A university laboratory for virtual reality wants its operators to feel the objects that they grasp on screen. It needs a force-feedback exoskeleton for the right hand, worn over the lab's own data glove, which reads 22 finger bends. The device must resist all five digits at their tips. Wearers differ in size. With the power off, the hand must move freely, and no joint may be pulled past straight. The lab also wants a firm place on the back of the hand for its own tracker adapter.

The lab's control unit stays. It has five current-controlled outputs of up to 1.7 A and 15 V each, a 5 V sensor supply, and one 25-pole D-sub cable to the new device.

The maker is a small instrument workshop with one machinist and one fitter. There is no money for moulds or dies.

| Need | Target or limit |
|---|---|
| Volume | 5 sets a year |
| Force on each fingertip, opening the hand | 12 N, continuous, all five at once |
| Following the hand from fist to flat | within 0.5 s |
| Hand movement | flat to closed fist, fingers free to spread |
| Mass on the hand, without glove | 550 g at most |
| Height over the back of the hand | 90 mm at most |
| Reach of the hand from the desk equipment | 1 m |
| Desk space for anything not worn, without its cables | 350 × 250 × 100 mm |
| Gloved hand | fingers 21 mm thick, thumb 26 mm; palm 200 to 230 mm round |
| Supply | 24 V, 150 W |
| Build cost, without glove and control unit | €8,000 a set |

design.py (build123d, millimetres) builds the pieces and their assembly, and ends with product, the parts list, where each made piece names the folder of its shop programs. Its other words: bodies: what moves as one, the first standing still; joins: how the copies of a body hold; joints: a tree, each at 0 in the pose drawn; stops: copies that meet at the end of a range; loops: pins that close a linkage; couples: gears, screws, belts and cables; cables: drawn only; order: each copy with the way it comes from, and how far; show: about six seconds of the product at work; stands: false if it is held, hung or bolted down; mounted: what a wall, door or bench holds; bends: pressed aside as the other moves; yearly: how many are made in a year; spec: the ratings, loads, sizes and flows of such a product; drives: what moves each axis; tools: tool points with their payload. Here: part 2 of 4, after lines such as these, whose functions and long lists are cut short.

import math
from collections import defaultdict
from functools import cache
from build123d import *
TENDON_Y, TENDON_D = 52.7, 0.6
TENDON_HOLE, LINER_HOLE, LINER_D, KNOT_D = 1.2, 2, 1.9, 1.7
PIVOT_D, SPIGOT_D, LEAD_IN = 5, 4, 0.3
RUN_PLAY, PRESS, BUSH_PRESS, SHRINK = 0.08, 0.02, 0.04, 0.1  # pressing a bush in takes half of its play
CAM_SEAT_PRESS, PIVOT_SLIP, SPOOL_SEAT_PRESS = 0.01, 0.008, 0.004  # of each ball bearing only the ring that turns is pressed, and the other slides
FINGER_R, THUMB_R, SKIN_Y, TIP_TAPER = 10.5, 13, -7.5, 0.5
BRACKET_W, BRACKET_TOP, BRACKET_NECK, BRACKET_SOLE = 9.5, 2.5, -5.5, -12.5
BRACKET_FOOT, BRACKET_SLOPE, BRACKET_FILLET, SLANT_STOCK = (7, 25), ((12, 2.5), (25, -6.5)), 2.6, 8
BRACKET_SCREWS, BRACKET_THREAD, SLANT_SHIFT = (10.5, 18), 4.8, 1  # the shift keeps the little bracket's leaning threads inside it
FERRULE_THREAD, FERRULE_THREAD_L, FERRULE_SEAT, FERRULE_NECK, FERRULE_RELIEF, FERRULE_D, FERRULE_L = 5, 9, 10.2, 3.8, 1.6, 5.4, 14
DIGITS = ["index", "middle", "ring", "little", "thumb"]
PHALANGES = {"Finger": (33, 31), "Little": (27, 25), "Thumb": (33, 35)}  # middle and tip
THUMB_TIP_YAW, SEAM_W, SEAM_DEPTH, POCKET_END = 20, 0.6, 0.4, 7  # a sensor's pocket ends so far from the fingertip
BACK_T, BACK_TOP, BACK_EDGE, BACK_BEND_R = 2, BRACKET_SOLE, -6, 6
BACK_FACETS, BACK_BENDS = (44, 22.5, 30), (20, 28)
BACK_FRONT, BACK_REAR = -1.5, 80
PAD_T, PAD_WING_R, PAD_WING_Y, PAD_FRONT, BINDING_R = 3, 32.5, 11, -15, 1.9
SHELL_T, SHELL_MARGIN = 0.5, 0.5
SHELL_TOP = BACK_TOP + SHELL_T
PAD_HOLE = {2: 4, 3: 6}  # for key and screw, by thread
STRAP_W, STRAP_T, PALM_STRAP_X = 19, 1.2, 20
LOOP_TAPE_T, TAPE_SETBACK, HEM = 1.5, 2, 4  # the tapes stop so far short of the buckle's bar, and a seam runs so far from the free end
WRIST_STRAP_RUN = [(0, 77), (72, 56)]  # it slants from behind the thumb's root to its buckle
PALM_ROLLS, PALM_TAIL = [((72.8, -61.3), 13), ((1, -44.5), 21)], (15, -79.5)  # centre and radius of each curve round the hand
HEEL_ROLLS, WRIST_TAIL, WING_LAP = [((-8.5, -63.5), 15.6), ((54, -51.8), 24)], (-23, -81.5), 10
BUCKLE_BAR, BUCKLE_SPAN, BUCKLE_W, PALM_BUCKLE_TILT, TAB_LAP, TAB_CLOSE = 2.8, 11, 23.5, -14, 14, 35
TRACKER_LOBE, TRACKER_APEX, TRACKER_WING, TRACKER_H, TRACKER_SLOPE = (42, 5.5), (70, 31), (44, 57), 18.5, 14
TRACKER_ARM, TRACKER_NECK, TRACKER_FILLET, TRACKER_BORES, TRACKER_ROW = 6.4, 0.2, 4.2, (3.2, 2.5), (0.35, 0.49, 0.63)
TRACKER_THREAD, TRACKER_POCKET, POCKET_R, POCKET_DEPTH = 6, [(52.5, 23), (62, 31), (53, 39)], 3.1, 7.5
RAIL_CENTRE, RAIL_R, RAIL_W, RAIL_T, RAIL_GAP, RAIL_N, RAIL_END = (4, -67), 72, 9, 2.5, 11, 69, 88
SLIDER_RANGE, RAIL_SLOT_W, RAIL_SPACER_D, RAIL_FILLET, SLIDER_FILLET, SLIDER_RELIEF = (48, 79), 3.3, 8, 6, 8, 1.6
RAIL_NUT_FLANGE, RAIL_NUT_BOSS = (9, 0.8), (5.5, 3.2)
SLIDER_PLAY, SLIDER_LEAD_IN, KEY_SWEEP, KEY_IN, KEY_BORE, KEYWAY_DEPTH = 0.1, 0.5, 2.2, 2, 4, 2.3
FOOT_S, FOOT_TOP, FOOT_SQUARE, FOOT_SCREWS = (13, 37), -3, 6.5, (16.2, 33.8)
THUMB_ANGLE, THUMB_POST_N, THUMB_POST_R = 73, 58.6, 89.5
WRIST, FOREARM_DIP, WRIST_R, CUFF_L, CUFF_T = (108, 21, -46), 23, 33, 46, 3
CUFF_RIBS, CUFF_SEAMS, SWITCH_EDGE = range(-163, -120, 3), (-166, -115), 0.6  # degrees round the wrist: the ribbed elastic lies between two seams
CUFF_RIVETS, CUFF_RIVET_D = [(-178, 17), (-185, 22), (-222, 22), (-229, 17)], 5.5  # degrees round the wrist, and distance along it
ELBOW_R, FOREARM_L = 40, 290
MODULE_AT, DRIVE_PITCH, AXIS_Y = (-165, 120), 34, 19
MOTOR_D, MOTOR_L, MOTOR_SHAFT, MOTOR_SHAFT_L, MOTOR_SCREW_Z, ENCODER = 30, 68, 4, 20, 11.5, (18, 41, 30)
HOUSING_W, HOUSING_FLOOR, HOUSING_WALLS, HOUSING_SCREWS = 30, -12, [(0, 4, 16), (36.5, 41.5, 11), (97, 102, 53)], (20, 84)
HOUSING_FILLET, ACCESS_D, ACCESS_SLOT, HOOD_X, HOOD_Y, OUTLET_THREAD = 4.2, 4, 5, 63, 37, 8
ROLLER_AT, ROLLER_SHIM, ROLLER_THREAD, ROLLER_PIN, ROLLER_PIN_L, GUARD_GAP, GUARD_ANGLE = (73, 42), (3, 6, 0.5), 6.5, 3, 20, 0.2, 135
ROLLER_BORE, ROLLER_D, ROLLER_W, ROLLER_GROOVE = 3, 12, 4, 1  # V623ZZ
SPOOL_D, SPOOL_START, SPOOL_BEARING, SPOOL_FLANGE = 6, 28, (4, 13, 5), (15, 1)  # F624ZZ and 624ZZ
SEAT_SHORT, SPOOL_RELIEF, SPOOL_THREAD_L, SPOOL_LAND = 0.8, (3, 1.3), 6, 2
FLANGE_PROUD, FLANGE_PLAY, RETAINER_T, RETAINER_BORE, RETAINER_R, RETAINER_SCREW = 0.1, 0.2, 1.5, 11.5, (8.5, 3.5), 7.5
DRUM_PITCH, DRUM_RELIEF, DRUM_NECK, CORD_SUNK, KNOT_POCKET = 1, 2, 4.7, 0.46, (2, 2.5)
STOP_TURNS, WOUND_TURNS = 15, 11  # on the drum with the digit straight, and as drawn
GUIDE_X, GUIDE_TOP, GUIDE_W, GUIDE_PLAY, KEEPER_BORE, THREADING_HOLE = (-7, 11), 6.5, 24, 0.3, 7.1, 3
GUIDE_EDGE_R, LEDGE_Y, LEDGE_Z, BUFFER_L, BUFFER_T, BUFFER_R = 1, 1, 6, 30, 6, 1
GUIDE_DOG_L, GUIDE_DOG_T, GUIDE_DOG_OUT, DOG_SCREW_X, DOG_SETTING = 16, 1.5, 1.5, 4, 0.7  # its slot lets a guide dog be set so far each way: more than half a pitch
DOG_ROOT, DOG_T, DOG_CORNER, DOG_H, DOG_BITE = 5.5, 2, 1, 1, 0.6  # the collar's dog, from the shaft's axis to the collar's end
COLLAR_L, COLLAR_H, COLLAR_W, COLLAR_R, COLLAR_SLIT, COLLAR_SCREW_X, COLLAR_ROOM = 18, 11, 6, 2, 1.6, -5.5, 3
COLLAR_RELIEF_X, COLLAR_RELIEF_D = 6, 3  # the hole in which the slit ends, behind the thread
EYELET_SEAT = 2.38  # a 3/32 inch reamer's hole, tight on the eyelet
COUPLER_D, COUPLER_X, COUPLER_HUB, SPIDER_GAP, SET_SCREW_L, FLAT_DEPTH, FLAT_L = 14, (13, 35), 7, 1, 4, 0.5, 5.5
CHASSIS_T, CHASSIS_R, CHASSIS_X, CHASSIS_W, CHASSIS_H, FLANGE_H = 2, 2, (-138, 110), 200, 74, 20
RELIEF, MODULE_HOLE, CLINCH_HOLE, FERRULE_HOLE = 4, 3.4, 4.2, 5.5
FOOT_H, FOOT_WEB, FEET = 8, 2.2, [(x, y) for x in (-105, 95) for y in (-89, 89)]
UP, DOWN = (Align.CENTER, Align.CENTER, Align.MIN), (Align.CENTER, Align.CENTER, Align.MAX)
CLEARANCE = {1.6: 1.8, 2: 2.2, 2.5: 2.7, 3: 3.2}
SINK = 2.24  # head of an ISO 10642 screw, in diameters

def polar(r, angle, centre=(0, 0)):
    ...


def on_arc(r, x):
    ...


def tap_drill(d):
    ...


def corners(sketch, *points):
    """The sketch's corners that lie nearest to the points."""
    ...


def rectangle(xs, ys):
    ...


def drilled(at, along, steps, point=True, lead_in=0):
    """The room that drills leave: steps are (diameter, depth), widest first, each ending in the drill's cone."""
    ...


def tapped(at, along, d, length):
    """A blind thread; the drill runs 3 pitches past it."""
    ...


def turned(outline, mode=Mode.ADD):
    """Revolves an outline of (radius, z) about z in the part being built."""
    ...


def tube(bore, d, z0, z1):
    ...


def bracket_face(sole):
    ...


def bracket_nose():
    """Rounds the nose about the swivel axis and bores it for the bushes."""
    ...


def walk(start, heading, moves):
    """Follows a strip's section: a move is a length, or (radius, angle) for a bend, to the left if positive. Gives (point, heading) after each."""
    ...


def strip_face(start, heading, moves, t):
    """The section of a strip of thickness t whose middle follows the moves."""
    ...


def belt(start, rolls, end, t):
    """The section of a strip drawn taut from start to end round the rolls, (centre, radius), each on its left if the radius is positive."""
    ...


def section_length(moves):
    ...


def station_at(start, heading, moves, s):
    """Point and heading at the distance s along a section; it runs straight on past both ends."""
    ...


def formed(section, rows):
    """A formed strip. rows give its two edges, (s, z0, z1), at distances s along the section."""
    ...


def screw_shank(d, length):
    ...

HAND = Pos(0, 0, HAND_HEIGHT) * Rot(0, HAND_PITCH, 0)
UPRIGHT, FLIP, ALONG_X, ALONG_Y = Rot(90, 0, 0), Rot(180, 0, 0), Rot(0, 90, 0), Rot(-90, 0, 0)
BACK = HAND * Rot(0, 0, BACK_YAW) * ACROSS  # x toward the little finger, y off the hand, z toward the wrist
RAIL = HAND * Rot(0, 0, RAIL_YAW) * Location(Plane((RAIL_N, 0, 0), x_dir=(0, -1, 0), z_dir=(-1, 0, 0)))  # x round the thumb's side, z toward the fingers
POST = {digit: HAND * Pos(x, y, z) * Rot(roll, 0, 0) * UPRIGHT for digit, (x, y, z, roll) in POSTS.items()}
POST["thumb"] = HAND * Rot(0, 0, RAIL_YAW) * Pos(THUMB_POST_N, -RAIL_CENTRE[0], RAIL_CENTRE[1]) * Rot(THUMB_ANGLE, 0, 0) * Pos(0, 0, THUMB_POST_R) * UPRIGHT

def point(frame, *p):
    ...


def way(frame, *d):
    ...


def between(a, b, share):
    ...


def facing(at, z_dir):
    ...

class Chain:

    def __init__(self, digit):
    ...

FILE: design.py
CHAINS = {digit: Chain(digit) for digit in DIGITS}

# ---------------------------------------------------------------- backplate, pad, shell and straps
BACK_SECTION = ((BACK_EDGE, BACK_TOP - BACK_T / 2), 0, [BACK_FACETS[0], (BACK_BEND_R, -BACK_BENDS[0]), BACK_FACETS[1], (BACK_BEND_R, -BACK_BENDS[1]), BACK_FACETS[2]], BACK_T)
BACK_MARKS = [section_length(BACK_SECTION[2][:k]) for k in range(6)]
BACK_ROWS = [(0, 6, BACK_REAR - 14), (8, 6, BACK_REAR - 8.5), (12, 6, BACK_REAR), (16, 6, BACK_REAR), (24, BACK_FRONT, BACK_REAR), (BACK_MARKS[1] - 8, BACK_FRONT, BACK_REAR), (BACK_MARKS[1], BACK_FRONT, 66),
             (BACK_MARKS[2], BACK_FRONT, 66), (BACK_MARKS[3], BACK_FRONT, 38), (BACK_MARKS[4], BACK_FRONT, 38), (BACK_MARKS[4] + 7, 7, 36), (BACK_MARKS[5], 7, 30)]


def back_facet(k):
    """The top face of one of the backplate's three flats."""
    at, heading = walk(*BACK_SECTION[:3])[2 * k]
    return Plane(point(BACK, *polar(BACK_T / 2, heading + 90, at)), z_dir=way(BACK, *polar(1, heading + 90)))


def under(frame, x, z, facet):
    """Where the line down from (x, 0, z) of an upright frame meets a flat of the backplate."""
    plane, top, down = back_facet(facet), point(frame, x, 0, z), way(frame, 0, -1, 0)
    return facing(top + down * ((plane.origin - top).dot(plane.z_dir) / down.dot(plane.z_dir)), plane.z_dir)


FACET = {"index": 0, "middle": 0, "ring": 1, "little": 2}
BRACKET_SEATS = {digit: [under(POST[digit], x, SLANT_SHIFT * (digit == "little"), facet) for x in BRACKET_SCREWS] for digit, facet in FACET.items()}
FOOT_HOLES = [(sum(FOOT_S) / 2 + i * FOOT_SQUARE / 2, k * FOOT_SQUARE / 2) for i in (1, -1) for k in (1, -1)]
FOOT_SEATS = [under(RAIL, x, z, 0) for x, z in FOOT_HOLES]
TRACKER_SCREWS = [TRACKER_LOBE, between(TRACKER_APEX, TRACKER_LOBE, TRACKER_ROW[0])]
TRACKER_SEATS = [HAND * Pos(*p, BACK_TOP) for p in TRACKER_SCREWS]
BACK_HOLES = [(seat, 3) for seats in BRACKET_SEATS.values() for seat in seats] + [(seat, 3) for seat in TRACKER_SEATS] + [(seat, 2) for seat in FOOT_SEATS]
SCREW_SUNK = {2: 0, 3: -0.2}


def from_below(seat, d):
    """The place of a countersunk screw under the backplate; the M3 heads stand a little proud, so that the countersink leaves a land."""
    return seat * Pos(0, 0, SCREW_SUNK[d] - BACK_T) * FLIP


def countersunk(d):
    r = CLEARANCE[d] / 2
    return Solid.revolve(Face(Wire.make_polygon([(0, 0, 0), (SINK * d / 2, 0, 0), (r, 0, r - SINK * d / 2), (r, 0, -3), (0, 0, -3)])), 360, Axis.Z)


def make_backplate():
    with BuildPart() as part:
        add(formed(BACK_SECTION, BACK_ROWS))
        add([BACK.inverse() * from_below(seat, d) * countersunk(d) for seat, d in BACK_HOLES], mode=Mode.SUBTRACT)
    return part.part


def slanted_bracket(digit):
    """Ring and little finger stand lower on the arch, so their brackets have a slanted sole."""
    seats = [POST[digit].inverse() * seat for seat in BRACKET_SEATS[digit]]
    with BuildPart() as part:
        extrude(bracket_face(BRACKET_SOLE - SLANT_STOCK), BRACKET_W / 2, both=True)
        bracket_nose()
        with Locations(seats[0]):
            Box(80, 80, 30, align=DOWN, mode=Mode.SUBTRACT)
        for seat in seats:
            add(tapped(seat.position, way(seat, 0, 0, 1), 3, BRACKET_THREAD), mode=Mode.SUBTRACT)
    return part.part


def make_ring_bracket():
    return slanted_bracket("ring")


def make_little_bracket():
    return slanted_bracket("little")


PAD_Y = BACK_TOP - BACK_T - PAD_T / 2
PAD_CENTRE, PAD_BEND_R, PAD_SKIRT_R = (PAD_WING_Y, PAD_Y - PAD_WING_R), 4.5, 12
PAD_DROP = (BACK_T + PAD_T) / 2
PAD_SETBACK = [(PAD_DROP + PAD_BEND_R - BACK_BEND_R) * math.tan(math.radians(angle / 2)) for angle in BACK_BENDS]
PAD_SECTION = ((PAD_WING_Y - PAD_WING_R, PAD_CENTRE[1] - 12), 90,
               [12, (PAD_WING_R, -90), BACK_EDGE + BACK_FACETS[0] - PAD_WING_Y - PAD_SETBACK[0], (PAD_BEND_R, -BACK_BENDS[0]), BACK_FACETS[1] - sum(PAD_SETBACK),
                (PAD_BEND_R, -BACK_BENDS[1]), BACK_FACETS[2] - PAD_SETBACK[1] - 2.6, (PAD_SKIRT_R, sum(BACK_BENDS) - 90), 9], PAD_T)
PAD_MARKS = [section_length(PAD_SECTION[2][:k]) for k in range(10)]
PAD_WING = [(90, 74, 86.5), (82, 74, 86), (74, 72.5, 85), (66, 69.5, 84), (59, 64, 82.5), (53, 56.5, 81), (49, 47, 80), (47, 36, 80)]  # degrees from the top, front and rear edge
PAD_ROWS = [(0, 74, 86.5), *[(PAD_MARKS[2] - PAD_WING_R * math.radians(angle), *edges) for angle, *edges in PAD_WING],
            (PAD_MARKS[2] - PAD_WING_R * math.radians(46), 6, 80), (PAD_MARKS[2] - 18, -4, 81), (PAD_MARKS[2] - 8, PAD_FRONT + 6, 84), (PAD_MARKS[2], PAD_FRONT + 3, 86),
            (PAD_MARKS[3], PAD_FRONT, 87), (PAD_MARKS[4], PAD_FRONT, 87), (PAD_MARKS[5], PAD_FRONT + 4, 87), (PAD_MARKS[6], PAD_FRONT + 4, 87), (PAD_MARKS[6] + 12, 6, 87),
            (PAD_MARKS[7], 6.5, 36), (PAD_MARKS[8], 8, 32), (PAD_MARKS[9], 9, 31)]


def on_wing(r, angle):
    return polar(r, 90 + angle, PAD_CENTRE)


def in_pad(seat):
    """The place in the pad's middle under a screw, square to the pad."""
    x, _, z = seat.position
    angle = math.degrees(math.asin(max(PAD_WING_Y - x, 0) / PAD_WING_R))
    return facing((*on_wing(PAD_WING_R, angle), z), (*polar(1, 90 + angle), 0)) if angle else seat * Pos(0, 0, -BACK_T - PAD_T / 2)


PAD_HOLES = [(in_pad(BACK.inverse() * seat), PAD_HOLE[d]) for seat, d in BACK_HOLES]


def make_pad():
    """A hole under each screw of the backplate lets a bracket, the lug or the rail be changed with the pad in place."""
    with BuildPart() as part:
        add(formed(PAD_SECTION, PAD_ROWS))
        for at, d in PAD_HOLES:
            with Locations(at):
                Cylinder(d / 2, 2 * PAD_T, mode=Mode.SUBTRACT)
    return part.part


BINDING_SHIFT = [(0, 1.8), (0.2, 1.8), (1.1, 1.7), (2, 1.4), (2.6, 1.1), (2.9, 0.7), (3.1, 0.4), (3.2, 0)]  # degrees and mm off each point of the wing's edge


def make_pad_binding():
    """The corded binding sewn along the pad's edge round the thumb."""
    with BuildPart() as part:
        path = Edge.make_spline([(PAD_SECTION[0][0], PAD_SECTION[0][1] + 2, PAD_WING[0][1] - BINDING_R + 0.2),
                                 *[(*on_wing(PAD_WING_R, angle + more), front - less) for (angle, front, _), (more, less) in zip(PAD_WING, BINDING_SHIFT)]])
        sweep(Face(Wire.make_circle(BINDING_R, Plane(path @ 0, z_dir=path % 0))), path)
    return part.part


FRONT_BINDING = [(47, 4), (41.5, 0.1), (34, -5.3), (25, -7.9)]  # degrees from the top of the wing, and distance along the hand


def make_front_binding():
    """The same binding, along the pad's edge from the buckle to the index finger's swivel."""
    with BuildPart() as part:
        path = Edge.make_spline([(*on_wing(PAD_WING_R, angle), z) for angle, z in FRONT_BINDING])
        sweep(Face(Wire.make_circle(BINDING_R, Plane(path @ 0, z_dir=path % 0))), path)
    return part.part


def back_bend_centre(k):
    at, heading = walk(*BACK_SECTION[:3])[2 * k + 1]
    return polar(BACK_BEND_R, heading - 90, at)


def shell_section():
    """Up the pad's wing, over the backplate and both its edges, and down the pad's skirt."""
    on_pad, on_plate = (PAD_T + SHELL_T) / 2, (BACK_T + SHELL_T) / 2
    (x0, y0), (x1, y1) = PAD_SECTION[0], walk(*PAD_SECTION[:3])[-1][0]
    rolls = [(PAD_CENTRE, PAD_WING_R + on_pad), (BACK_SECTION[0], on_plate), *[(back_bend_centre(k), BACK_BEND_R + on_plate) for k in (0, 1)], (walk(*BACK_SECTION[:3])[-1][0], on_plate)]
    return belt((x0 - on_pad, y0), [(centre, -r) for centre, r in rolls], (x1 + on_pad, y1), SHELL_T)


SHELL_SECTION = shell_section()
SHELL_MARKS = [section_length(SHELL_SECTION[2][:k]) for k in range(12)]
SHELL_TOP_ROWS = [(0, 2, 73.5), (7, -4, 68), (12, -6, 68), (15, -6, 80), (26, -6, 87), (BACK_FACETS[0], BACK_FRONT, 87)]  # from the backplate's edge; the dip clears the front rail
SHELL_ROWS = [(0, 74, 85), *[(SHELL_MARKS[1] + SHELL_SECTION[2][1][0] * math.radians(90 - angle), front, 69 + angle / 5.7) for angle, front, _ in PAD_WING],  # its rear edge clears the rail nut
              (SHELL_MARKS[3] - 13, 6, 77), *[(SHELL_MARKS[4] + s, *edges) for s, *edges in SHELL_TOP_ROWS],
              (SHELL_MARKS[8], BACK_FRONT, 87), (SHELL_MARKS[8] + 12, 6, 87), (SHELL_MARKS[8] + 18, 6, 66), (SHELL_MARKS[8] + 21, 6, 45), (SHELL_MARKS[9], 6, 36), (SHELL_MARKS[11], 9, 31)]
SHELL_HOLES = [(BACK.inverse() * seat, CLEARANCE[d]) for seat, d in BACK_HOLES if seat in TRACKER_SEATS + FOOT_SEATS]


def shell_window(digit):
    """The corners of the opening round a bracket's foot. On the slopes it runs out to the front, under the swivel's nut."""
    front, rear, half = -20 if FACET[digit] else BRACKET_FOOT[0] - SHELL_MARGIN, BRACKET_FOOT[1] + SHELL_MARGIN, BRACKET_W / 2 + SHELL_MARGIN
    return [BACK.inverse() * under(POST[digit], x, z, FACET[digit]) for x, z in ((front, half), (rear, half), (rear, -half), (front, -half))]


def make_shell():
    """Woven nylon that carries both straps over the top of the backplate. It is glued to the plate, clamped under the rail's foot and the lug, and sewn to the pad."""
    with BuildPart() as part:
        add(formed(SHELL_SECTION, SHELL_ROWS))
        for digit in FACET:
            window = shell_window(digit)
            extrude(Face(Wire.make_polygon([corner.position for corner in window])), 3, dir=way(window[0], 0, 0, 1), both=True, mode=Mode.SUBTRACT)
        for at, d in SHELL_HOLES:
            with Locations(at):
                Cylinder(d / 2, 4 * SHELL_T, mode=Mode.SUBTRACT)
    return part.part


def on_shell(s, lift):
    """The point that stands so far off the shell at the distance s along it."""
    at, heading = station_at(*SHELL_SECTION[:3], s)
    return polar(SHELL_T / 2 + lift, heading + 90, at)


def tab_frame(s, z):
    return Pos(*on_shell(s, 0), z) * Rot(0, 0, station_at(*SHELL_SECTION[:3], s)[1])


HOOK_R = (BUCKLE_BAR + STRAP_T) / 2
TAB_SECTION = ((0, STRAP_T / 2), 0, [TAB_LAP, (HOOK_R, 180 + TAB_CLOSE), 3.5, (HOOK_R, -TAB_CLOSE), 7], STRAP_T)
TABS = {"Palm": tab_frame(SHELL_MARKS[3], PALM_STRAP_X) * Rot(0, 180, 0), "Wrist": tab_frame(SHELL_MARKS[8], WRIST_STRAP_RUN[1][1])}
BUCKLES = {kind: TABS[kind] * Pos(TAB_LAP, STRAP_T / 2 + HOOK_R) * Rot(0, 0, tilt) * Pos(BUCKLE_SPAN / 2, 0) for kind, tilt in (("Palm", PALM_BUCKLE_TILT), ("Wrist", 0))}
FREE_BARS = {kind: tuple(point(buckle, BUCKLE_SPAN / 2, 0, 0))[:2] for kind, buckle in BUCKLES.items()}


def palm_strap_section():
    """Sewn along the shell's skirt, it runs under the palm, through its buckle and back on itself to a free end."""
    (skirt, skirt_r), (web, web_r) = PALM_ROLLS
    rolls = [(skirt, -skirt_r), (web, -web_r), (FREE_BARS["Palm"], HOOK_R), (web, web_r + 2 * HOOK_R)]
    return belt(on_shell(SHELL_MARKS[10], STRAP_T / 2), rolls, PALM_TAIL, STRAP_T)


def wrist_strap_section():
    """Sewn along the shell's wing, it runs under the heel of the hand, through its buckle and back on itself to a free end."""
    (thumb, thumb_r), (heel, heel_r) = HEEL_ROLLS
    wing_r = PAD_WING_R + (PAD_T + STRAP_T) / 2 + SHELL_T
    rolls = [(thumb, thumb_r), (heel, heel_r), (FREE_BARS["Wrist"], -HOOK_R), (heel, -heel_r - 2 * HOOK_R), (thumb, -thumb_r - 2 * HOOK_R)]
    _, heading, moves, _ = belt(on_wing(wing_r, 90), rolls, WRIST_TAIL, STRAP_T)
    return on_wing(wing_r, 90 - WING_LAP), heading - WING_LAP, [(wing_r, WING_LAP), *moves], STRAP_T


def strap(section):
    with BuildPart() as part:
        extrude(strip_face(*section), STRAP_W / 2, both=True)
    return part.part


def slanted_strap(section):
    (x0, z0), (x1, z1) = WRIST_STRAP_RUN
    middle = [(x0 - 40, z0), (x0, z0), (x1, z1), (x1 + 40, z1)]
    plan = Face(Wire.make_polygon([(x, 0, z + side * STRAP_W / 2) for side in (1, -1) for x, z in middle[::side]]))
    with BuildPart() as part:
        extrude(strip_face(*section), 2 * z0, dir=(0, 0, 1))
        extrude(plan, 120, dir=(0, -1, 0), mode=Mode.INTERSECT)
    return part.part


def make_buckle_tab():
    """Folded round the buckle's bar and sewn to the shell through both layers."""
    return strap(TAB_SECTION)


def make_palm_strap():
    return strap(palm_strap_section())


def make_wrist_strap():
    return slanted_strap(wrist_strap_section())


def tape_section(section, first, last, side, t):
    """A tape sewn on one face of a strap, the left if side is 1, along its moves from first to last."""
    (at, heading), lift = walk(*section[:3])[first], side * (STRAP_T + t) / 2
    return polar(lift, heading + 90, at), heading, [(m[0] - lift * math.copysign(1, m[1]), m[1]) if isinstance(m, tuple) else m for m in section[2][first:last]], t


def tapes(section, first, side):
    """Loop tape runs all the way from the strap's sewn end to the buckle, and hook tape from there to the free end, on the same face. However far the strap is drawn through, hook lies on loop."""
    bar = [m[0] if isinstance(m, tuple) else None for m in section[2]].index(HOOK_R)
    start, heading, (*run, up_to_bar), t = tape_section(section, first, bar, side, LOOP_TAPE_T)
    loop = start, heading, [*run, up_to_bar - TAPE_SETBACK], t
    start, heading, (from_bar, *run), t = tape_section(section, bar + 1, None, side, BUCKLE_BAR - LOOP_TAPE_T)
    return loop, (polar(TAPE_SETBACK, heading, start), heading, [from_bar - TAPE_SETBACK, *run], t)


# Each mm of girth taken up moves the free end 2 mm along the loop tape. The palm strap closes on gloved hands of 180 to 260 mm round with 25 mm of tape mated or more.
PALM_TAPES, WRIST_TAPES = tapes(palm_strap_section(), 0, 1), tapes(wrist_strap_section(), 1, -1)


def hemmed(tape, section, side):
    """The seam across a hook tape's free end."""
    at, heading = station_at(*section[:3], section_length(section[2]) - HEM)
    with BuildPart() as part:
        add(tape)
        with Locations(Pos(polar(side * section[3] / 2, heading + 90, at)) * Rot(0, 0, heading)):
            Box(SEAM_W, 2 * SEAM_DEPTH, 400, mode=Mode.SUBTRACT)
    return part.part


def make_strap_loop_tape():
    return strap(PALM_TAPES[0])


def make_strap_fastener():
    return hemmed(strap(PALM_TAPES[1]), PALM_TAPES[1], 1)


def make_wrist_loop_tape():
    return slanted_strap(WRIST_TAPES[0])


def make_wrist_fastener():
    return hemmed(slanted_strap(WRIST_TAPES[1]), WRIST_TAPES[1], -1)


def make_buckle():
    with BuildPart() as part:
        with BuildSketch(Plane.XZ, mode=Mode.PRIVATE) as frame:
            RectangleRounded(BUCKLE_SPAN, BUCKLE_W, 2)
        path = frame.sketch.wire()
        sweep(Face(Wire.make_circle(BUCKLE_BAR / 2, Plane(path @ 0, z_dir=path % 0))), path)
    return part.part


# ---------------------------------------------------------------- tracker mount and thumb rail
TRACKER_HOLES = [*[(end, TRACKER_BORES[0]) for end in (TRACKER_LOBE, TRACKER_APEX, TRACKER_WING)],
                 *[(between(TRACKER_APEX, end, share), TRACKER_BORES[share < TRACKER_ROW[-1]]) for end in (TRACKER_LOBE, TRACKER_WING) for share in TRACKER_ROW]]
TRACKER_TOP = Pos(*TRACKER_LOBE, TRACKER_H) * Rot(-TRACKER_SLOPE, 0, 0)
TRACKER_BLANK = TRACKER_H + 1.5
LOBE_DEPTH = TRACKER_BLANK - TRACKER_THREAD - 2


def tracker_face():
    ends = (TRACKER_LOBE, TRACKER_WING)
    with BuildSketch(mode=Mode.PRIVATE) as plan:
        for end in ends:
            SlotCenterPoint(between(TRACKER_APEX, end, 0.5), end, TRACKER_ARM)
        web = [between(end, TRACKER_APEX, TRACKER_NECK) for end in ends]
        Polygon(web[0], TRACKER_APEX, web[1], align=None)
        fillet(plan.edges().filter_by(GeomType.LINE).sort_by_distance((*between(*web, 0.5), 0))[0].vertices(), TRACKER_FILLET)
    return plan.sketch


def tracker_pocket_face():
    with BuildSketch(mode=Mode.PRIVATE) as pocket:
        Polygon(*TRACKER_POCKET, align=None)
        offset(amount=POCKET_R)
    return pocket.sketch


def make_tracker_block():
    """The perforated lug for a tracker or a grounded arm; its top falls with the arch of the hand."""
    with BuildPart() as part:
        extrude(tracker_face(), TRACKER_BLANK, dir=(0, 0, 1))
        extrude(tracker_pocket_face(), POCKET_DEPTH, dir=(0, 0, 1), mode=Mode.SUBTRACT)
        for at, d in TRACKER_HOLES:
            steps = [(d, LOBE_DEPTH), (tap_drill(3), 2 * TRACKER_H)] if at == TRACKER_LOBE else [(d, 2 * TRACKER_H)]
            add(drilled((*at, TRACKER_BLANK), (0, 0, -1), steps), mode=Mode.SUBTRACT)
        for at in TRACKER_SCREWS:
            add(drilled((*at, 0), (0, 0, 1), [(3, TRACKER_THREAD + 1)]), mode=Mode.SUBTRACT)
        with Locations(TRACKER_TOP):
            Box(160, 160, 30, align=UP, mode=Mode.SUBTRACT)
    return part.part


def on_rail(r, angle):
    return polar(r, 90 - angle, RAIL_CENTRE)


def rail_meets(r, y):
    return RAIL_CENTRE[0] + on_arc(r, y - RAIL_CENTRE[1])[1], y


RAIL_SCREWS = [*[(s, (SHELL_TOP + FOOT_TOP) / 2) for s in FOOT_SCREWS], on_rail(RAIL_R, RAIL_END)]
RAIL_SLOT = SLIDER_RANGE[0] - KEY_SWEEP, SLIDER_RANGE[1] + KEY_SWEEP


def arc_slot(angles, width):
    """A slot along the rail's arc."""
    with BuildSketch(mode=Mode.PRIVATE) as slot:
        SlotArc(Edge.make_three_point_arc(*[on_rail(RAIL_R, a) for a in (angles[0], sum(angles) / 2, angles[1])]), width)
    return slot.sketch


def key_face(sweep_angle, width):
    """A short length of that slot about the origin, with y outward."""
    return Pos(on_rail(RAIL_R, 0)).inverse() * arc_slot((-sweep_angle, sweep_angle), width)

def rail_face():
    outer, inner = RAIL_R + RAIL_W / 2, RAIL_R - RAIL_W / 2
    with BuildSketch(mode=Mode.PRIVATE) as rail:
        with BuildLine():
            Polyline(rail_meets(inner, SHELL_TOP), (FOOT_S[0], SHELL_TOP), (FOOT_S[0], FOOT_TOP), rail_meets(outer, FOOT_TOP))
            RadiusArc(rail_meets(outer, FOOT_TOP), on_rail(outer, RAIL_END), outer)
            ThreePointArc(on_rail(outer, RAIL_END), polar(RAIL_W / 2, -RAIL_END, on_rail(RAIL_R, RAIL_END)), on_rail(inner, RAIL_END))
            RadiusArc(on_rail(inner, RAIL_END), rail_meets(inner, SHELL_TOP), -inner)
        make_face()
        fillet(corners(rail, rail_meets(outer, FOOT_TOP), rail_meets(inner, SHELL_TOP)), RAIL_FILLET)
    return rail.sketch


def make_front_rail():
    with BuildPart() as part:
        extrude(rail_face(), RAIL_T, dir=(0, 0, 1))
        extrude(arc_slot(RAIL_SLOT, RAIL_SLOT_W), RAIL_T, dir=(0, 0, 1), mode=Mode.SUBTRACT)
        with Locations([(*p, RAIL_T) for p in RAIL_SCREWS]):
            CounterSinkHole(CLEARANCE[2] / 2, SINK * 2 / 2, counter_sink_angle=90)
    return part.part


def make_rear_rail():
    with BuildPart() as part:
        add(mirror(make_front_rail(), Plane.XY, mode=Mode.PRIVATE))
    return part.part


def rail_foot_face():
    return rectangle(FOOT_S, (SHELL_TOP, FOOT_TOP))


def make_rail_foot():
    with BuildPart() as part:
        extrude(rail_foot_face(), RAIL_GAP / 2, both=True)
        with Locations(RAIL_SCREWS[:2]):
            Hole(2 / 2)
        for x, z in FOOT_HOLES:
            add(drilled((x, FOOT_TOP, z), (0, -1, 0), [(2, 12)]), mode=Mode.SUBTRACT)
    return part.part


def make_rail_spacer():
    with BuildPart() as part:
        turned(tube(2, RAIL_SPACER_D, 0, RAIL_GAP))
    return part.part


SLIDER_X = (RAIL_N - THUMB_POST_N - RAIL_GAP / 2 + SLIDER_PLAY, RAIL_N - THUMB_POST_N + RAIL_GAP / 2)
SLIDER_HOLE = RAIL_R - THUMB_POST_R
KEYWAY = Plane((SLIDER_X[0], SLIDER_HOLE, 0), x_dir=(0, 0, 1), z_dir=(-1, 0, 0))
KEY_L = RAIL_T + SLIDER_PLAY + KEY_IN


def thumb_bracket_face():
    sole = SLIDER_HOLE - RAIL_W / 2
    with BuildSketch(mode=Mode.PRIVATE) as side:
        Polygon((-BRACKET_W / 2, BRACKET_NECK), (SLIDER_X[0], BRACKET_NECK), (SLIDER_X[0], sole), (SLIDER_X[1], sole), (SLIDER_X[1], BRACKET_TOP), (-BRACKET_W / 2, BRACKET_TOP), align=None)
        fillet(corners(side, (SLIDER_X[1], BRACKET_TOP)), SLIDER_FILLET)
        chamfer(corners(side, *[(x, sole) for x in SLIDER_X]), SLIDER_LEAD_IN)
        with Locations((SLIDER_X[0], BRACKET_NECK - SLIDER_RELIEF)):  # relief for the cutter, so that the bush's flange seats
            Circle(SLIDER_RELIEF, mode=Mode.SUBTRACT)
    return side.sketch


def keyway_face():
    return key_face(3 * KEY_SWEEP, RAIL_SLOT_W)


def make_thumb_bracket():
    """It slides between the rails, and the thumb screw draws them onto it. The rail nut's keys lie in its keyway and keep it square to the arc, clamped or not."""
    with BuildPart() as part:
        extrude(thumb_bracket_face(), BRACKET_W / 2, both=True)
        bracket_nose()
        extrude(KEYWAY * keyway_face(), KEYWAY_DEPTH, dir=(1, 0, 0), mode=Mode.SUBTRACT)
        add(drilled((0, SLIDER_HOLE, 0), (1, 0, 0), [(CLEARANCE[3], 30)]), mode=Mode.SUBTRACT)
    return part.part


def rail_key_face():
    return key_face(KEY_SWEEP, RAIL_SLOT_W - RUN_PLAY)


RAIL_NUT_OUTLINE = [(RAIL_NUT_BOSS[0] / 2 - 0.3, RAIL_NUT_BOSS[1]), (RAIL_NUT_BOSS[0] / 2, RAIL_NUT_BOSS[1] - 0.3), (RAIL_NUT_BOSS[0] / 2, RAIL_NUT_FLANGE[1]),
                    (RAIL_NUT_FLANGE[0] / 2, RAIL_NUT_FLANGE[1]), (RAIL_NUT_FLANGE[0] / 2, 0)]


def make_rail_nut():
    """A T-nut. Two keys reach through the front rail's slot into the thumb bracket, so it can't spin, and one hand sets the slider."""
    with BuildPart() as part:
        turned([(0, RAIL_NUT_BOSS[1]), *RAIL_NUT_OUTLINE, (0, 0)])
        extrude(rail_key_face(), KEY_L, dir=(0, 0, -1))
        add(drilled((0, 0, -KEY_L), (0, 0, 1), [(KEY_BORE, KEY_L), (3, KEY_L + RAIL_NUT_BOSS[1])]), mode=Mode.SUBTRACT)
    return part.part


def make_rail_thumb_screw():
    with BuildPart() as part:
        turned([*screw_shank(3, 20), (1.5, 0), (5.7, 0), (6, 0.3), (6, 2.2), (5.7, 2.5), (0, 2.5)])
        with PolarLocations(6, 34):
            Box(0.6, 0.6, 6, rotation=(0, 0, 45), mode=Mode.SUBTRACT)
    return part.part


# ---------------------------------------------------------------- the gloved hand
# Sections of the palm across the hand at z, ten points each, from over the index finger round by the little finger.
PALM = {
    -9: [(3, -26), (27, -23), (50, -27), (62, -38), (67, -49), (58, -49), (35, -43), (6, -44), (-4, -39), (-4, -30)],
    3: [(3, -20.5), (28, -18), (51, -22.5), (69, -36), (79, -52), (68, -64), (36, -59), (4, -56), (-12, -44), (-9, -28)],
    18: [(4, -19), (28, -17.7), (52, -22.7), (70, -36.5), (81, -54), (68, -70), (36, -66.9), (4, -62.5), (-15, -47), (-10, -27.5)],
    36: [(4, -19), (28, -17.7), (52, -22.7), (69, -36), (78, -54), (66, -70), (36, -68), (2, -64.5), (-18, -52), (-11.5, -28.5)],
    54: [(5, -18.7), (28, -17.7), (51, -22.5), (67, -35), (76, -53), (64, -71), (36, -72), (3, -72), (-19, -54), (-11.5, -28.5)],
    74: [(8, -18.5), (29, -17.7), (50, -22.3), (66, -33.5), (76, -52), (63, -71.5), (36, -76), (7, -73), (-15, -56), (-8, -30)],
    93: [(17, -20), (34, -16.6), (51, -20), (64, -30), (72, -48), (62, -68), (38, -76), (15, -70), (2, -52), (4, -32)],
    112: [(22, -21), (38, -16), (53, -19), (65, -30), (69, -46), (62, -65), (39, -75), (19, -68), (10, -52), (12, -33)]}
WEB_SENSOR = [(-12.5, -33, 31), (-16.5, -40, 41), (-18.5, -50, 46), (-17, -59, 43), (-12, -63, 35)]
FOREARM = HAND * Pos(*WRIST) * Rot(0, 90 + FOREARM_DIP, 0)


def palm_body():
    return Solid.make_loft([Wire(Edge.make_spline([(*p, z) for p in points], periodic=True)) for z, points in PALM.items()])


def make_glove_palm():
    with BuildPart() as part:
        add(palm_body())
        path = Edge.make_spline(WEB_SENSOR)
        sweep(Face(Wire.make_circle(2.2, Plane(path @ 0, z_dir=path % 0))), path)
        with Locations(BACK.inverse() * FOREARM):
            Cylinder(WRIST_R + 12, CUFF_L, align=UP, mode=Mode.SUBTRACT)
        for chain in map(CHAINS.get, DIGITS[:4]):  # the knuckles' sockets
            with Locations(point(BACK.inverse(), *chain.knuckle)):
                Sphere(chain.knuckle_r, mode=Mode.SUBTRACT)
    return part.part


def make_forearm():
    with BuildPart() as part:
        with BuildSketch(Plane.XZ):
            with BuildLine():
                Polyline((ELBOW_R, FOREARM_L), (0, FOREARM_L), (0, 0), (WRIST_R, 0), (WRIST_R, CUFF_L))
                Spline((WRIST_R, CUFF_L), (ELBOW_R - 3, 110), (ELBOW_R, FOREARM_L), tangents=[(0, 1), (0, 1)])
            make_face()
        revolve(axis=Axis.Z)
        with Locations(FOREARM.inverse()):
            Box(1000, 1000, 200, align=DOWN, mode=Mode.SUBTRACT)
    return part.part


SWITCH_BOX = Rot(0, 0, -140) * Pos(WRIST_R + CUFF_T, 0, 16)


def make_wristband():
    """It wraps the wrist and laps over itself. The glove's switch box sits on it, on a plinth with a slide switch, between ribs of elastic; four hollow rivets hold the sensors' pockets."""
    lap, outer = WRIST_R + 1.5 * CUFF_T - 0.2, WRIST_R + CUFF_T
    with BuildPart() as part:
        turned(tube(2 * WRIST_R, 2 * outer, 0, CUFF_L))
        extrude(Pos(0, 0, 3) * strip_face(polar(lap, 40), -50, [(lap, -85), 16], CUFF_T), CUFF_L - 6, dir=(0, 0, 1))
        with Locations([Rot(0, 0, angle) * Pos(outer, 0, 0) for angle in (*CUFF_RIBS, *CUFF_SEAMS)]):
            Box(2 * SEAM_DEPTH, SEAM_W, CUFF_L, align=UP, mode=Mode.SUBTRACT)
        with BuildPart(mode=Mode.PRIVATE) as case:
            Box(4, 14, 18)
            chamfer(case.faces().sort_by(Axis.X)[-1].edges(), SWITCH_EDGE)
        with Locations(SWITCH_BOX):
            Box(4, 15, 15)
            with Locations((4, 0, 0)):
                add(case.part)
            with Locations((1.2, -7.5, -6.5)):
                Box(1.6, 3, 2)
        rivets = [Plane((*polar(outer, angle), z), z_dir=(*polar(1, angle), 0)) for angle, z in CUFF_RIVETS]
        with Locations(rivets):
            Cylinder(CUFF_RIVET_D / 2, 1)
            Cylinder(CUFF_RIVET_D / 4, 2, mode=Mode.SUBTRACT)
    return part.part


def make_glove_lamp():
    with BuildPart() as part:
        turned([(0, 0), (1.5, 0), (1.5, 0.8), (0.9, 1.6), (0, 1.8)])
    return part.part


def oval(x, half_width, above, below):
    return Wire(Edge.make_ellipse(half_width, (above + below) / 2, Plane((x, (above - below) / 2, 0), x_dir=(0, 0, 1), z_dir=(1, 0, 0))))


def seams(r, core, start, end=None):
    """The stitching of the sensor's pocket along the back of a digit and across the pocket's end, and the seam round its sides, down to the core."""
    with BuildPart(mode=Mode.PRIVATE) as cuts:
        with Locations((start, 0, 0.4 * r), (start, 0, -0.4 * r)):
            Box(start - end if end else 80, 3 * r, SEAM_W, align=(Align.MAX, Align.MIN, Align.CENTER))
        if end:
            with Locations((end, 0, 0)):
                Box(SEAM_W, 3 * r, 0.8 * r + SEAM_W, align=(Align.CENTER, Align.MIN, Align.CENTER))
        with Locations((start, -0.2 * r, 0)):
            Box(80, SEAM_W, 6 * r, align=(Align.MAX, Align.CENTER, Align.CENTER))
        add(core, mode=Mode.SUBTRACT)
    return cuts.part


def root_body(digit, less):
    chain = CHAINS[digit]
    big, r, length = chain.knuckle_r - less, chain.r - less, chain.first_l
    belly = {"index": 4, "middle": 2.5, "thumb": 0}.get(digit, 1)
    return Solid.make_loft([oval(-0.5, big - 0.2, big - 0.2, big - 0.2), oval(-0.35 * length, big - 0.3 + 1.5 * chain.thumb, 0.7 * big + 0.3 * r, big + belly),
                            oval(-0.7 * length, 0.4 * big + 0.6 * r + 1.5 * chain.thumb, r + 0.2, r + belly / 2), oval(-length, r - 0.3, r - 0.3, r - 0.3)])


def first_phalanx(digit):
    """From the knuckle's ball toward -x; the thumb's is its metacarpal, with the web."""
    chain = CHAINS[digit]
    big, length = chain.knuckle_r, chain.first_l
    with BuildPart() as part:
        add(root_body(digit, 0))
        add(seams(chain.r, root_body(digit, SEAM_DEPTH), -0.4 * big), mode=Mode.SUBTRACT)
        Sphere(big, rotation=(0, 90, 0))
        if digit in DIGITS[:3]:  # the arch of the spread sensor
            path = Edge.make_three_point_arc((-5, 5, -6), (-0.25 * length - 4, big + 3.5, -8), (-0.5 * length - 4, 4, -6))
            sweep(Face(Wire.make_circle(1.8, Plane(path @ 0, z_dir=path % 0))), path)
    return part.part


def phalanx_body(r, length, r_end, tip):
    """From a ball at the joint toward -x."""
    with BuildPart(mode=Mode.PRIVATE) as part:
        with BuildSketch(Plane.XY.rotated((-90, 0, 0))):
            with BuildLine():
                RadiusArc((r, 0), (0, r), -r)
                if tip:
                    Polyline((0, r), (-5, r_end), (r_end - length, r_end))
                    RadiusArc((r_end - length, r_end), (-length, 0), -r_end)
                else:
                    Polyline((0, r), (7 - length, r), (-length, r_end), (-length, 0))
                Line((-length, 0), (r, 0))
            make_face()
        revolve(axis=Axis.X)
    return part.part


def phalanx(r, length, r_end, tip):
    with BuildPart() as part:
        add(phalanx_body(r, length, r_end, tip))
        add(seams(r, phalanx_body(r - SEAM_DEPTH, length - SEAM_DEPTH * tip, r_end - SEAM_DEPTH, tip), 0.6 * r, POCKET_END - length if tip else None), mode=Mode.SUBTRACT)
    return part.part


def second_phalanx(r, kind):
    return phalanx(r - 0.05, PHALANGES[kind][0], r - 0.4, False)


def fingertip(r, kind):
    return phalanx(r - 0.2, PHALANGES[kind][1], r - TIP_TAPER, True)


def make_glove_plug():
    with BuildPart() as part:
        with BuildSketch():
            Polygon((0, -5), (22, -15), (36, -15), (36, 15), (22, 15), (0, 5), align=None)
        extrude(amount=15)
        fillet(part.edges().filter_by(Axis.Z), 2)
    return part.part


# ---------------------------------------------------------------- actuator module
MODULE = Pos(*MODULE_AT, FOOT_H + CHASSIS_T)
DRIVE_Y = {digit: (k - 2) * DRIVE_PITCH for k, digit in enumerate(DIGITS[::-1])}
DRIVE = {digit: MODULE * Pos(0, y, AXIS_Y) * UPRIGHT for digit, y in DRIVE_Y.items()}
WOUND_R = (SPOOL_D + TENDON_D) / 2
ROLLER_R = ROLLER_D / 2 - ROLLER_GROOVE + TENDON_D / math.sqrt(2)  # to the middle of the cord
EXIT_Y = ROLLER_AT[1] + ROLLER_R
HOUSING_END, HOOD_END = HOUSING_WALLS[-1][1], CHASSIS_X[1]
HOOD_Z, HOOD_STEP_Y = WOUND_R - ROLLER_W / 2 - ROLLER_SHIM[2], HOOD_Y - HOUSING_FILLET - 1
GUARD_AT = polar((ROLLER_D + ROLLER_PIN) / 2 + GUARD_GAP, GUARD_ANGLE, ROLLER_AT)  # the pin that keeps a slack tendon in the roller's groove
FLANGE_X = HOUSING_END + FLANGE_PROUD - SPOOL_FLANGE[1]
RETAINER_SCREWS = [(side * RETAINER_SCREW, side * RETAINER_SCREW) for side in (1, -1)]
RETAINER = Pos(HOUSING_END + FLANGE_PROUD, 0, 0) * ALONG_X
RETAINER_HOLES = [point(RETAINER, *p, -FLANGE_PROUD) for p in RETAINER_SCREWS]


def housing_face():
    (a0, a1, a_top), (b0, b1, b_top), (c0, c1, c_top) = HOUSING_WALLS
    inside = [(a1, HOUSING_FLOOR), (b0, HOUSING_FLOOR), (b1, HOUSING_FLOOR), (c0, HOUSING_FLOOR), (c0, HOOD_Y), (c1, HOOD_Y)]
    with BuildSketch(mode=Mode.PRIVATE) as side:
        Polygon((a0, -AXIS_Y), (c1, -AXIS_Y), inside[5], (HOOD_END, HOOD_Y), (HOOD_END, c_top), (HOOD_X, c_top), (HOOD_X, HOOD_Y), inside[4], inside[3], inside[2], (b1, b_top), (b0, b_top),
                inside[1], inside[0], (a1, a_top), (a0, a_top), align=None)
        fillet(corners(side, *inside), HOUSING_FILLET)
    return side.sketch


def make_spool_housing():
    """One reamed bore through the three walls centres the motor and both bearings. The hood carries the roller high over the drum, so that the tendon leaves the guide nearly square,
    and takes the sheath's ferrule, so that the sheath's thrust and the tendon's pull meet in one piece."""
    (_, motor_wall, _), (b0, b1, _), (c0, _, top) = HOUSING_WALLS
    with BuildPart() as part:
        extrude(housing_face(), HOUSING_W / 2, both=True)
        with Locations((HOOD_X, HOOD_STEP_Y, HOOD_Z)):
            Box(c0 - HOOD_X, top, HOUSING_W, align=Align.MIN, mode=Mode.SUBTRACT)
        add(drilled((HOUSING_END, 0, 0), (-1, 0, 0), [(SPOOL_FLANGE[0] + FLANGE_PLAY, HOUSING_END - FLANGE_X)], False), mode=Mode.SUBTRACT)
        add(drilled((FLANGE_X, 0, 0), (-1, 0, 0), [(SPOOL_BEARING[1], FLANGE_X)], lead_in=LEAD_IN), mode=Mode.SUBTRACT)
        for side in (1, -1):  # a straight driver reaches the motor's screws through both bearing walls
            add(drilled((0, 0, side * MOTOR_SCREW_Z), (1, 0, 0), [(CLEARANCE[3], motor_wall)]), mode=Mode.SUBTRACT)
            add(drilled((HOUSING_END, 0, side * MOTOR_SCREW_Z), (-1, 0, 0), [(ACCESS_D, HOUSING_END - c0)]), mode=Mode.SUBTRACT)
            with Locations(((b0 + b1) / 2, 0, side * (MOTOR_SCREW_Z + ACCESS_SLOT / 2))):
                Box(b1 - b0, ACCESS_SLOT, 2 * ACCESS_SLOT, mode=Mode.SUBTRACT)
        for at in RETAINER_HOLES:
            add(drilled(at, (-1, 0, 0), [(3, HOUSING_END - c0 + 1)]), mode=Mode.SUBTRACT)
        add(tapped((*ROLLER_AT, HOOD_Z), (0, 0, -1), 3, ROLLER_THREAD), mode=Mode.SUBTRACT)
        add(drilled((*GUARD_AT, HOOD_Z), (0, 0, -1), [(ROLLER_PIN - PRESS, HOUSING_W)], lead_in=0.2), mode=Mode.SUBTRACT)
        add(tapped((HOOD_END, EXIT_Y, WOUND_R), (-1, 0, 0), FERRULE_THREAD, OUTLET_THREAD), mode=Mode.SUBTRACT)
        add(drilled((HOOD_END, EXIT_Y, WOUND_R), (-1, 0, 0), [(LINER_HOLE, HOOD_END - c0)]), mode=Mode.SUBTRACT)
        for x in HOUSING_SCREWS:
            add(drilled((x, -AXIS_Y, 0), (0, 1, 0), [(3, AXIS_Y + HOUSING_FLOOR)]), mode=Mode.SUBTRACT)
    return part.part


def retainer_face():
    hub, ear = RETAINER_R
    touch = math.degrees(math.acos((hub - ear) / math.hypot(*RETAINER_SCREWS[0])))
    with BuildSketch(mode=Mode.PRIVATE) as plate:
        Circle(hub)
        for at in RETAINER_SCREWS:
            toward = math.degrees(math.atan2(at[1], at[0]))
            Polygon(polar(hub, toward - touch), polar(ear, toward - touch, at), polar(ear, toward + touch, at), polar(hub, toward + touch), align=None)
        with Locations(RETAINER_SCREWS):
            Circle(ear)
            Circle(MODULE_HOLE / 2, mode=Mode.SUBTRACT)
        Circle(RETAINER_BORE / 2, mode=Mode.SUBTRACT)
    return plate.sketch


def make_bearing_retainer():
    """It clamps the outer bearing's flange in its recess. With the nut on the inner ring, that bearing alone holds the shaft both ways; the other floats in its wall."""
    with BuildPart() as part:
        extrude(retainer_face(), RETAINER_T, dir=(0, 0, 1))
    return part.part


SHOULDERS = HOUSING_WALLS[1][1], FLANGE_X + SPOOL_FLANGE[1] - SPOOL_BEARING[2]
NUT_FACE = SHOULDERS[1] + SPOOL_BEARING[2]
SEAT_END, SPOOL_END = NUT_FACE - SEAT_SHORT, NUT_FACE + SPOOL_THREAD_L
DOG_GAP = DOG_H + GUIDE_DOG_OUT - DOG_BITE  # between the faces of guide and collar at a stop
INNER_COLLAR = SHOULDERS[0] + COLLAR_ROOM
INNER_STOP = INNER_COLLAR + COLLAR_W + DOG_GAP - GUIDE_X[0]
ANCHOR_X = INNER_STOP + STOP_TURNS * DRUM_PITCH
OUTER_COLLAR = ANCHOR_X + GUIDE_X[1] + DOG_GAP + COLLAR_W
GUIDE_STOPS = INNER_STOP, ANCHOR_X  # its eyelet with the digit straight, and with no turn wound
GUIDE_AT = ANCHOR_X - WOUND_TURNS * DRUM_PITCH
DRUM_GROOVES = ANCHOR_X - DRUM_RELIEF / 2, SHOULDERS[1] - SPOOL_LAND - DRUM_RELIEF  # for the anchor hole, and for the thread's run-out


def spool_outline():
    """Along the drive's x: the coupler's stub, a ground seat, the drum with its two grooves, the second seat and the thread for its nut."""
    r, drum, neck, relief = SPOOL_BEARING[0] / 2, SPOOL_D / 2, DRUM_NECK / 2, SPOOL_RELIEF[0] / 2
    stub, seat, (near, far), thread_start = r - PRESS / 2, r + SPOOL_SEAT_PRESS / 2, SHOULDERS, SEAT_END + SPOOL_RELIEF[1]
    grooves = [corner for x in DRUM_GROOVES for corner in ((drum, x), (neck, x), (neck, x + DRUM_RELIEF), (drum, x + DRUM_RELIEF))]
    return [(stub - LEAD_IN, SPOOL_START), (stub, SPOOL_START + LEAD_IN), (stub, COUPLER_X[1]), (seat, COUPLER_X[1] + LEAD_IN), (seat, near), (drum - LEAD_IN, near), (drum, near + LEAD_IN),
            *grooves, (drum, far), (seat, far), (seat, SEAT_END), (relief, SEAT_END), (relief, thread_start), (r, thread_start), (r, SPOOL_END - 0.5), (r - 0.5, SPOOL_END)]


def make_spool_shaft():
    """The tendon lies in the drum's thread, which also carries the tendon guide and both stop collars. Its end is knotted in a pocket behind the cross hole."""
    with BuildPart() as part:
        turned([(0, SPOOL_START + 1), (1, SPOOL_START), *spool_outline(), (0, SPOOL_END)])
        with Locations((0, SPOOL_BEARING[0] / 2 - FLAT_DEPTH, SPOOL_START)):
            Box(SPOOL_D, 1, FLAT_L, align=(Align.CENTER, Align.MIN, Align.MIN), mode=Mode.SUBTRACT)
        add(drilled((DRUM_NECK / 2, 0, ANCHOR_X), (-1, 0, 0), [KNOT_POCKET, (TENDON_HOLE, SPOOL_D)]), mode=Mode.SUBTRACT)
    return part.part


GUIDE_SOLE = HOUSING_FLOOR + BUFFER_T + GUIDE_PLAY
KEEPER_DEPTH = GUIDE_X[1] + THREADING_HOLE / 2
LEDGE_W, DOG_FLANK = GUIDE_W / 2 - LEDGE_Z, LEDGE_Y + GUIDE_DOG_T
DOG_SCREWS = [(DOG_SCREW_X, LEDGE_Y, side * (LEDGE_Z + LEDGE_W / 2)) for side in (1, -1)]
DOG_TIPS = GUIDE_X[0] - GUIDE_DOG_OUT, GUIDE_X[1] + GUIDE_DOG_OUT
END_FOR_END = Rot(0, 180, 0)
GUIDE_DOGS = [Pos(tip, y, z) * turn * ALONG_Y for tip, (_, y, z), turn in zip(DOG_TIPS, DOG_SCREWS, (Pos(), END_FOR_END))]  # inner and outer
BUFFER = Pos(INNER_COLLAR + COLLAR_W + DOG_H + COLLAR_ROOM + BUFFER_L / 2, HOUSING_FLOOR, 0) * ALONG_Y  # clear of both collars, wherever the inner one is set


def tendon_guide_face():
    with BuildSketch(mode=Mode.PRIVATE) as end:
        add(rectangle((-GUIDE_W / 2, GUIDE_W / 2), (GUIDE_SOLE, GUIDE_TOP)))
        fillet(end.vertices().group_by(Axis.Y)[0], GUIDE_EDGE_R)
    return ALONG_X * end.sketch


def make_tendon_guide():
    """A greased nut that rides in the drum's empty thread, kept from turning by the stop buffer under its sole. Its eyelet stays over the point where the tendon leaves the drum,
    and its bore keeps the wound turns in their thread when they go slack. At each end of its travel a collar's dog swings down on the steel dog on one of its ledges;
    the guide then turns with the spool and sinks that side into the buffer. No end face ever bears, so the thread takes no thrust and can't wedge: the spool comes off a stop as freely as it runs."""
    length = GUIDE_X[1] - GUIDE_X[0]
    with BuildPart() as part:
        extrude(Pos(GUIDE_X[0], 0, 0) * tendon_guide_face(), length, dir=(1, 0, 0))
        add(drilled((GUIDE_X[1], 0, 0), (-1, 0, 0), [(KEEPER_BORE, KEEPER_DEPTH), (SPOOL_D, length)]), mode=Mode.SUBTRACT)
        add(drilled((0, GUIDE_TOP, WOUND_R), (0, -1, 0), [(EYELET_SEAT, GUIDE_TOP)]), mode=Mode.SUBTRACT)
        Hole(THREADING_HOLE / 2)
        with Locations([(GUIDE_X[0], y, z) for _, y, z in DOG_SCREWS]):
            Box(length, GUIDE_TOP - LEDGE_Y, LEDGE_W, align=(Align.MIN, Align.MIN, Align.CENTER), mode=Mode.SUBTRACT)
        for at in DOG_SCREWS:
            add(drilled(at, (0, -1, 0), [(2, LEDGE_Y - GUIDE_SOLE)]), mode=Mode.SUBTRACT)
    return part.part


def guide_dog_face():
    """The tip is at x = 0. One slot takes the screw at either end of the guide."""
    near, far = sorted(abs(tip - DOG_SCREW_X) for tip in DOG_TIPS)
    with BuildSketch(mode=Mode.PRIVATE) as dog:
        Rectangle(GUIDE_DOG_L, LEDGE_W, align=(Align.MIN, Align.CENTER))
        with Locations(((near + far) / 2, 0)):
            SlotCenterToCenter(far - near + 2 * DOG_SETTING, CLEARANCE[2], mode=Mode.SUBTRACT)
    return dog.sketch


def make_guide_dog():
    """Hard strip. The blow presses it onto its ledge, so its screw only keeps the setting. No thread is timed: the dog slides through more than a pitch, and is set on the spool to its own collar.
    Clamp the collar, turn the spool until the collar's dog is about to leave this one on the last free turn, push the guide toward the collar, slide the dog against a 0.2 feeler between their tips, and tighten.
    The dogs overlap for 31 degrees, 0.09 of the pitch. With the thread's end play of 0.17 at most they pass 0.2 to 0.37 apart, and bite 0.71 to 0.54 on the next turn; a cocked guide shifts both by 0.1."""
    with BuildPart() as part:
        extrude(guide_dog_face(), GUIDE_DOG_T, dir=(0, 0, 1))
    return part.part


def stop_buffer_face():
    with BuildSketch(mode=Mode.PRIVATE) as pad:
        RectangleRounded(BUFFER_L, HOUSING_W, BUFFER_R)
    return pad.sketch


def make_stop_buffer():
    """It is glued on the housing's floor and greased on top; the guide glides over it and presses it only at a stop.
    A landing at the speed limit, 176 rad/s and 45 mJ, turns the guide 10 degrees and peaks at 0.7 Nm in the coupler, which bears 1.4. The worst that the amplifiers allow, 300 rad/s and 130 mJ,
    turns it 16 degrees, squeezes the buffer by 45% under its edge and peaks at 0.9 Nm; the dogs meet with 230 N, 170 MPa on their least bite, where the collar yields at 500.
    The foam is microcellular polyurethane for bump stops, 500 kg/m3, which bears 0.8 MPa at a squeeze of 20%, 1.4 at 40% and 3.2 at 60%"""
    with BuildPart() as part:
        extrude(stop_buffer_face(), BUFFER_T, dir=(0, 0, 1))
    return part.part


def dog_face():
    """It stands on the collar's upper jaw; its flank lies flat on the guide's dog."""
    end, back = COLLAR_L / 2, DOG_FLANK + DOG_T
    with BuildSketch(mode=Mode.PRIVATE) as dog:
        add(rectangle((-end, -DOG_ROOT), (DOG_FLANK, back)))
        chamfer(corners(dog, (-end, back)), DOG_CORNER)
    return dog.sketch


def stop_collar_face():
    with BuildSketch(mode=Mode.PRIVATE) as collar:
        RectangleRounded(COLLAR_L, COLLAR_H, COLLAR_R)
    return collar.sketch


COLLAR_JAW = (COLLAR_H - COLLAR_SLIT) / 2
COLLAR_SCREW = Pos(COLLAR_SCREW_X, COLLAR_H / 2, COLLAR_W / 2) * ALONG_Y


def make_stop_collar():
    """A slit collar, clamped on the drum's thread; its screw runs clear through the upper jaw and draws up the lower one, tightened to 0.8 Nm. The slit runs on past the thread into a hole,
    so the jaws hinge on the web behind it and grip the loosest thread with the slit still open. It is a nut on the same thread as the guide, so the bite to which the guide's dog is set holds wherever it is clamped.
    The inner one sets the stop to the wearer and takes up creep, by 18 mm of tendon a turn, two turns each way. At the stop its screw faces a slot in the cover;
    a key slackens it and holds the collar while the motor draws the tendon up on the flat hand."""
    with BuildPart() as part:
        extrude(stop_collar_face(), COLLAR_W, dir=(0, 0, 1))
        extrude(Pos(0, 0, COLLAR_W) * dog_face(), DOG_H, dir=(0, 0, 1))
        Hole(SPOOL_D / 2)
        add(drilled(COLLAR_SCREW.position, (0, -1, 0), [(MODULE_HOLE, COLLAR_JAW), (3, COLLAR_H)]), mode=Mode.SUBTRACT)
        with Locations((COLLAR_RELIEF_X, 0, 0)):
            Hole(COLLAR_RELIEF_D / 2)
            Box(COLLAR_L, COLLAR_SLIT, COLLAR_W, align=(Align.MAX, Align.CENTER, Align.MIN), mode=Mode.SUBTRACT)
    return part.part


COUPLER_L = COUPLER_X[1] - COUPLER_X[0]
COUPLER_SCREWS = COUPLER_HUB / 2, COUPLER_L - COUPLER_HUB / 2


def make_coupler():
    """Its spider takes up the offset between motor and spool. The stop buffer keeps every landing under its peak torque.
    Set screws bear on the flats of both shafts."""
    with BuildPart() as part:
        turned(tube(MOTOR_SHAFT, COUPLER_D, 0, COUPLER_L))
        with Locations([Rot(0, 0, 90 * k) * Pos(COUPLER_D / 2, 0, COUPLER_L / 2 + (-1) ** k * (COUPLER_L / 2 - COUPLER_HUB - SPIDER_GAP / 2)) for k in range(4)]):
            Box(COUPLER_D / 2, COUPLER_D / 2, SPIDER_GAP, mode=Mode.SUBTRACT)
        for z in COUPLER_SCREWS:
            add(drilled((0, COUPLER_D / 2, z), (0, -1, 0), [(3, COUPLER_D / 2)], point=False), mode=Mode.SUBTRACT)
    return part.part


ROLLER_RING = ROLLER_SHIM[1] + 0.1


def make_guide_roller():
    """The outer ring of a shielded ball bearing, with a V groove for the tendon."""
    bore, r, middle = ROLLER_RING / 2 + 0.05, ROLLER_D / 2, ROLLER_W / 2
    with BuildPart() as part:
        turned([(bore, 0), (r, 0), (r, middle - ROLLER_GROOVE), (r - ROLLER_GROOVE, middle), (r, middle + ROLLER_GROOVE), (r, ROLLER_W), (bore, ROLLER_W)])
    return part.part


def make_motor():
    """The can with its pilot, and the encoder's case on its tail; z is the shaft."""
    with BuildPart() as part:
        turned([(0, -MOTOR_L), (MOTOR_D / 2, -MOTOR_L), (MOTOR_D / 2, 0), (SPOOL_BEARING[1] / 2 - PRESS, 0), (SPOOL_BEARING[1] / 2 - PRESS, 2), (0, 2)])
        with BuildSketch(Plane.XY.offset(-MOTOR_L)):
            with Locations((0, (ENCODER[1] - ENCODER[2]) / 2)):
                RectangleRounded(ENCODER[2], ENCODER[1], 5)
        extrude(amount=-ENCODER[0])
        add(drilled((0, 0, 2), (0, 0, -1), [(MOTOR_SHAFT + 0.1, 10), (20, 58), (MOTOR_SHAFT + 0.1, 80)], point=False), mode=Mode.SUBTRACT)
        for x in (MOTOR_SCREW_Z, -MOTOR_SCREW_Z):
            add(drilled((x, 0, 0), (0, 0, -1), [(3, 5)], point=False), mode=Mode.SUBTRACT)
    return part.part


def make_motor_rotor():
    with BuildPart() as part:
        r = MOTOR_SHAFT / 2
        turned([(0, -77.5), (r, -77.5), (r, -55.8), (9.8, -55.8), (9.8, -8.2), (r, -8.2), (r, MOTOR_SHAFT_L), (0, MOTOR_SHAFT_L)])
        with Locations((0, r - FLAT_DEPTH, MOTOR_SHAFT_L)):
            Box(MOTOR_SHAFT, 1, FLAT_L, align=(Align.CENTER, Align.MIN, Align.MAX), mode=Mode.SUBTRACT)
    return part.part
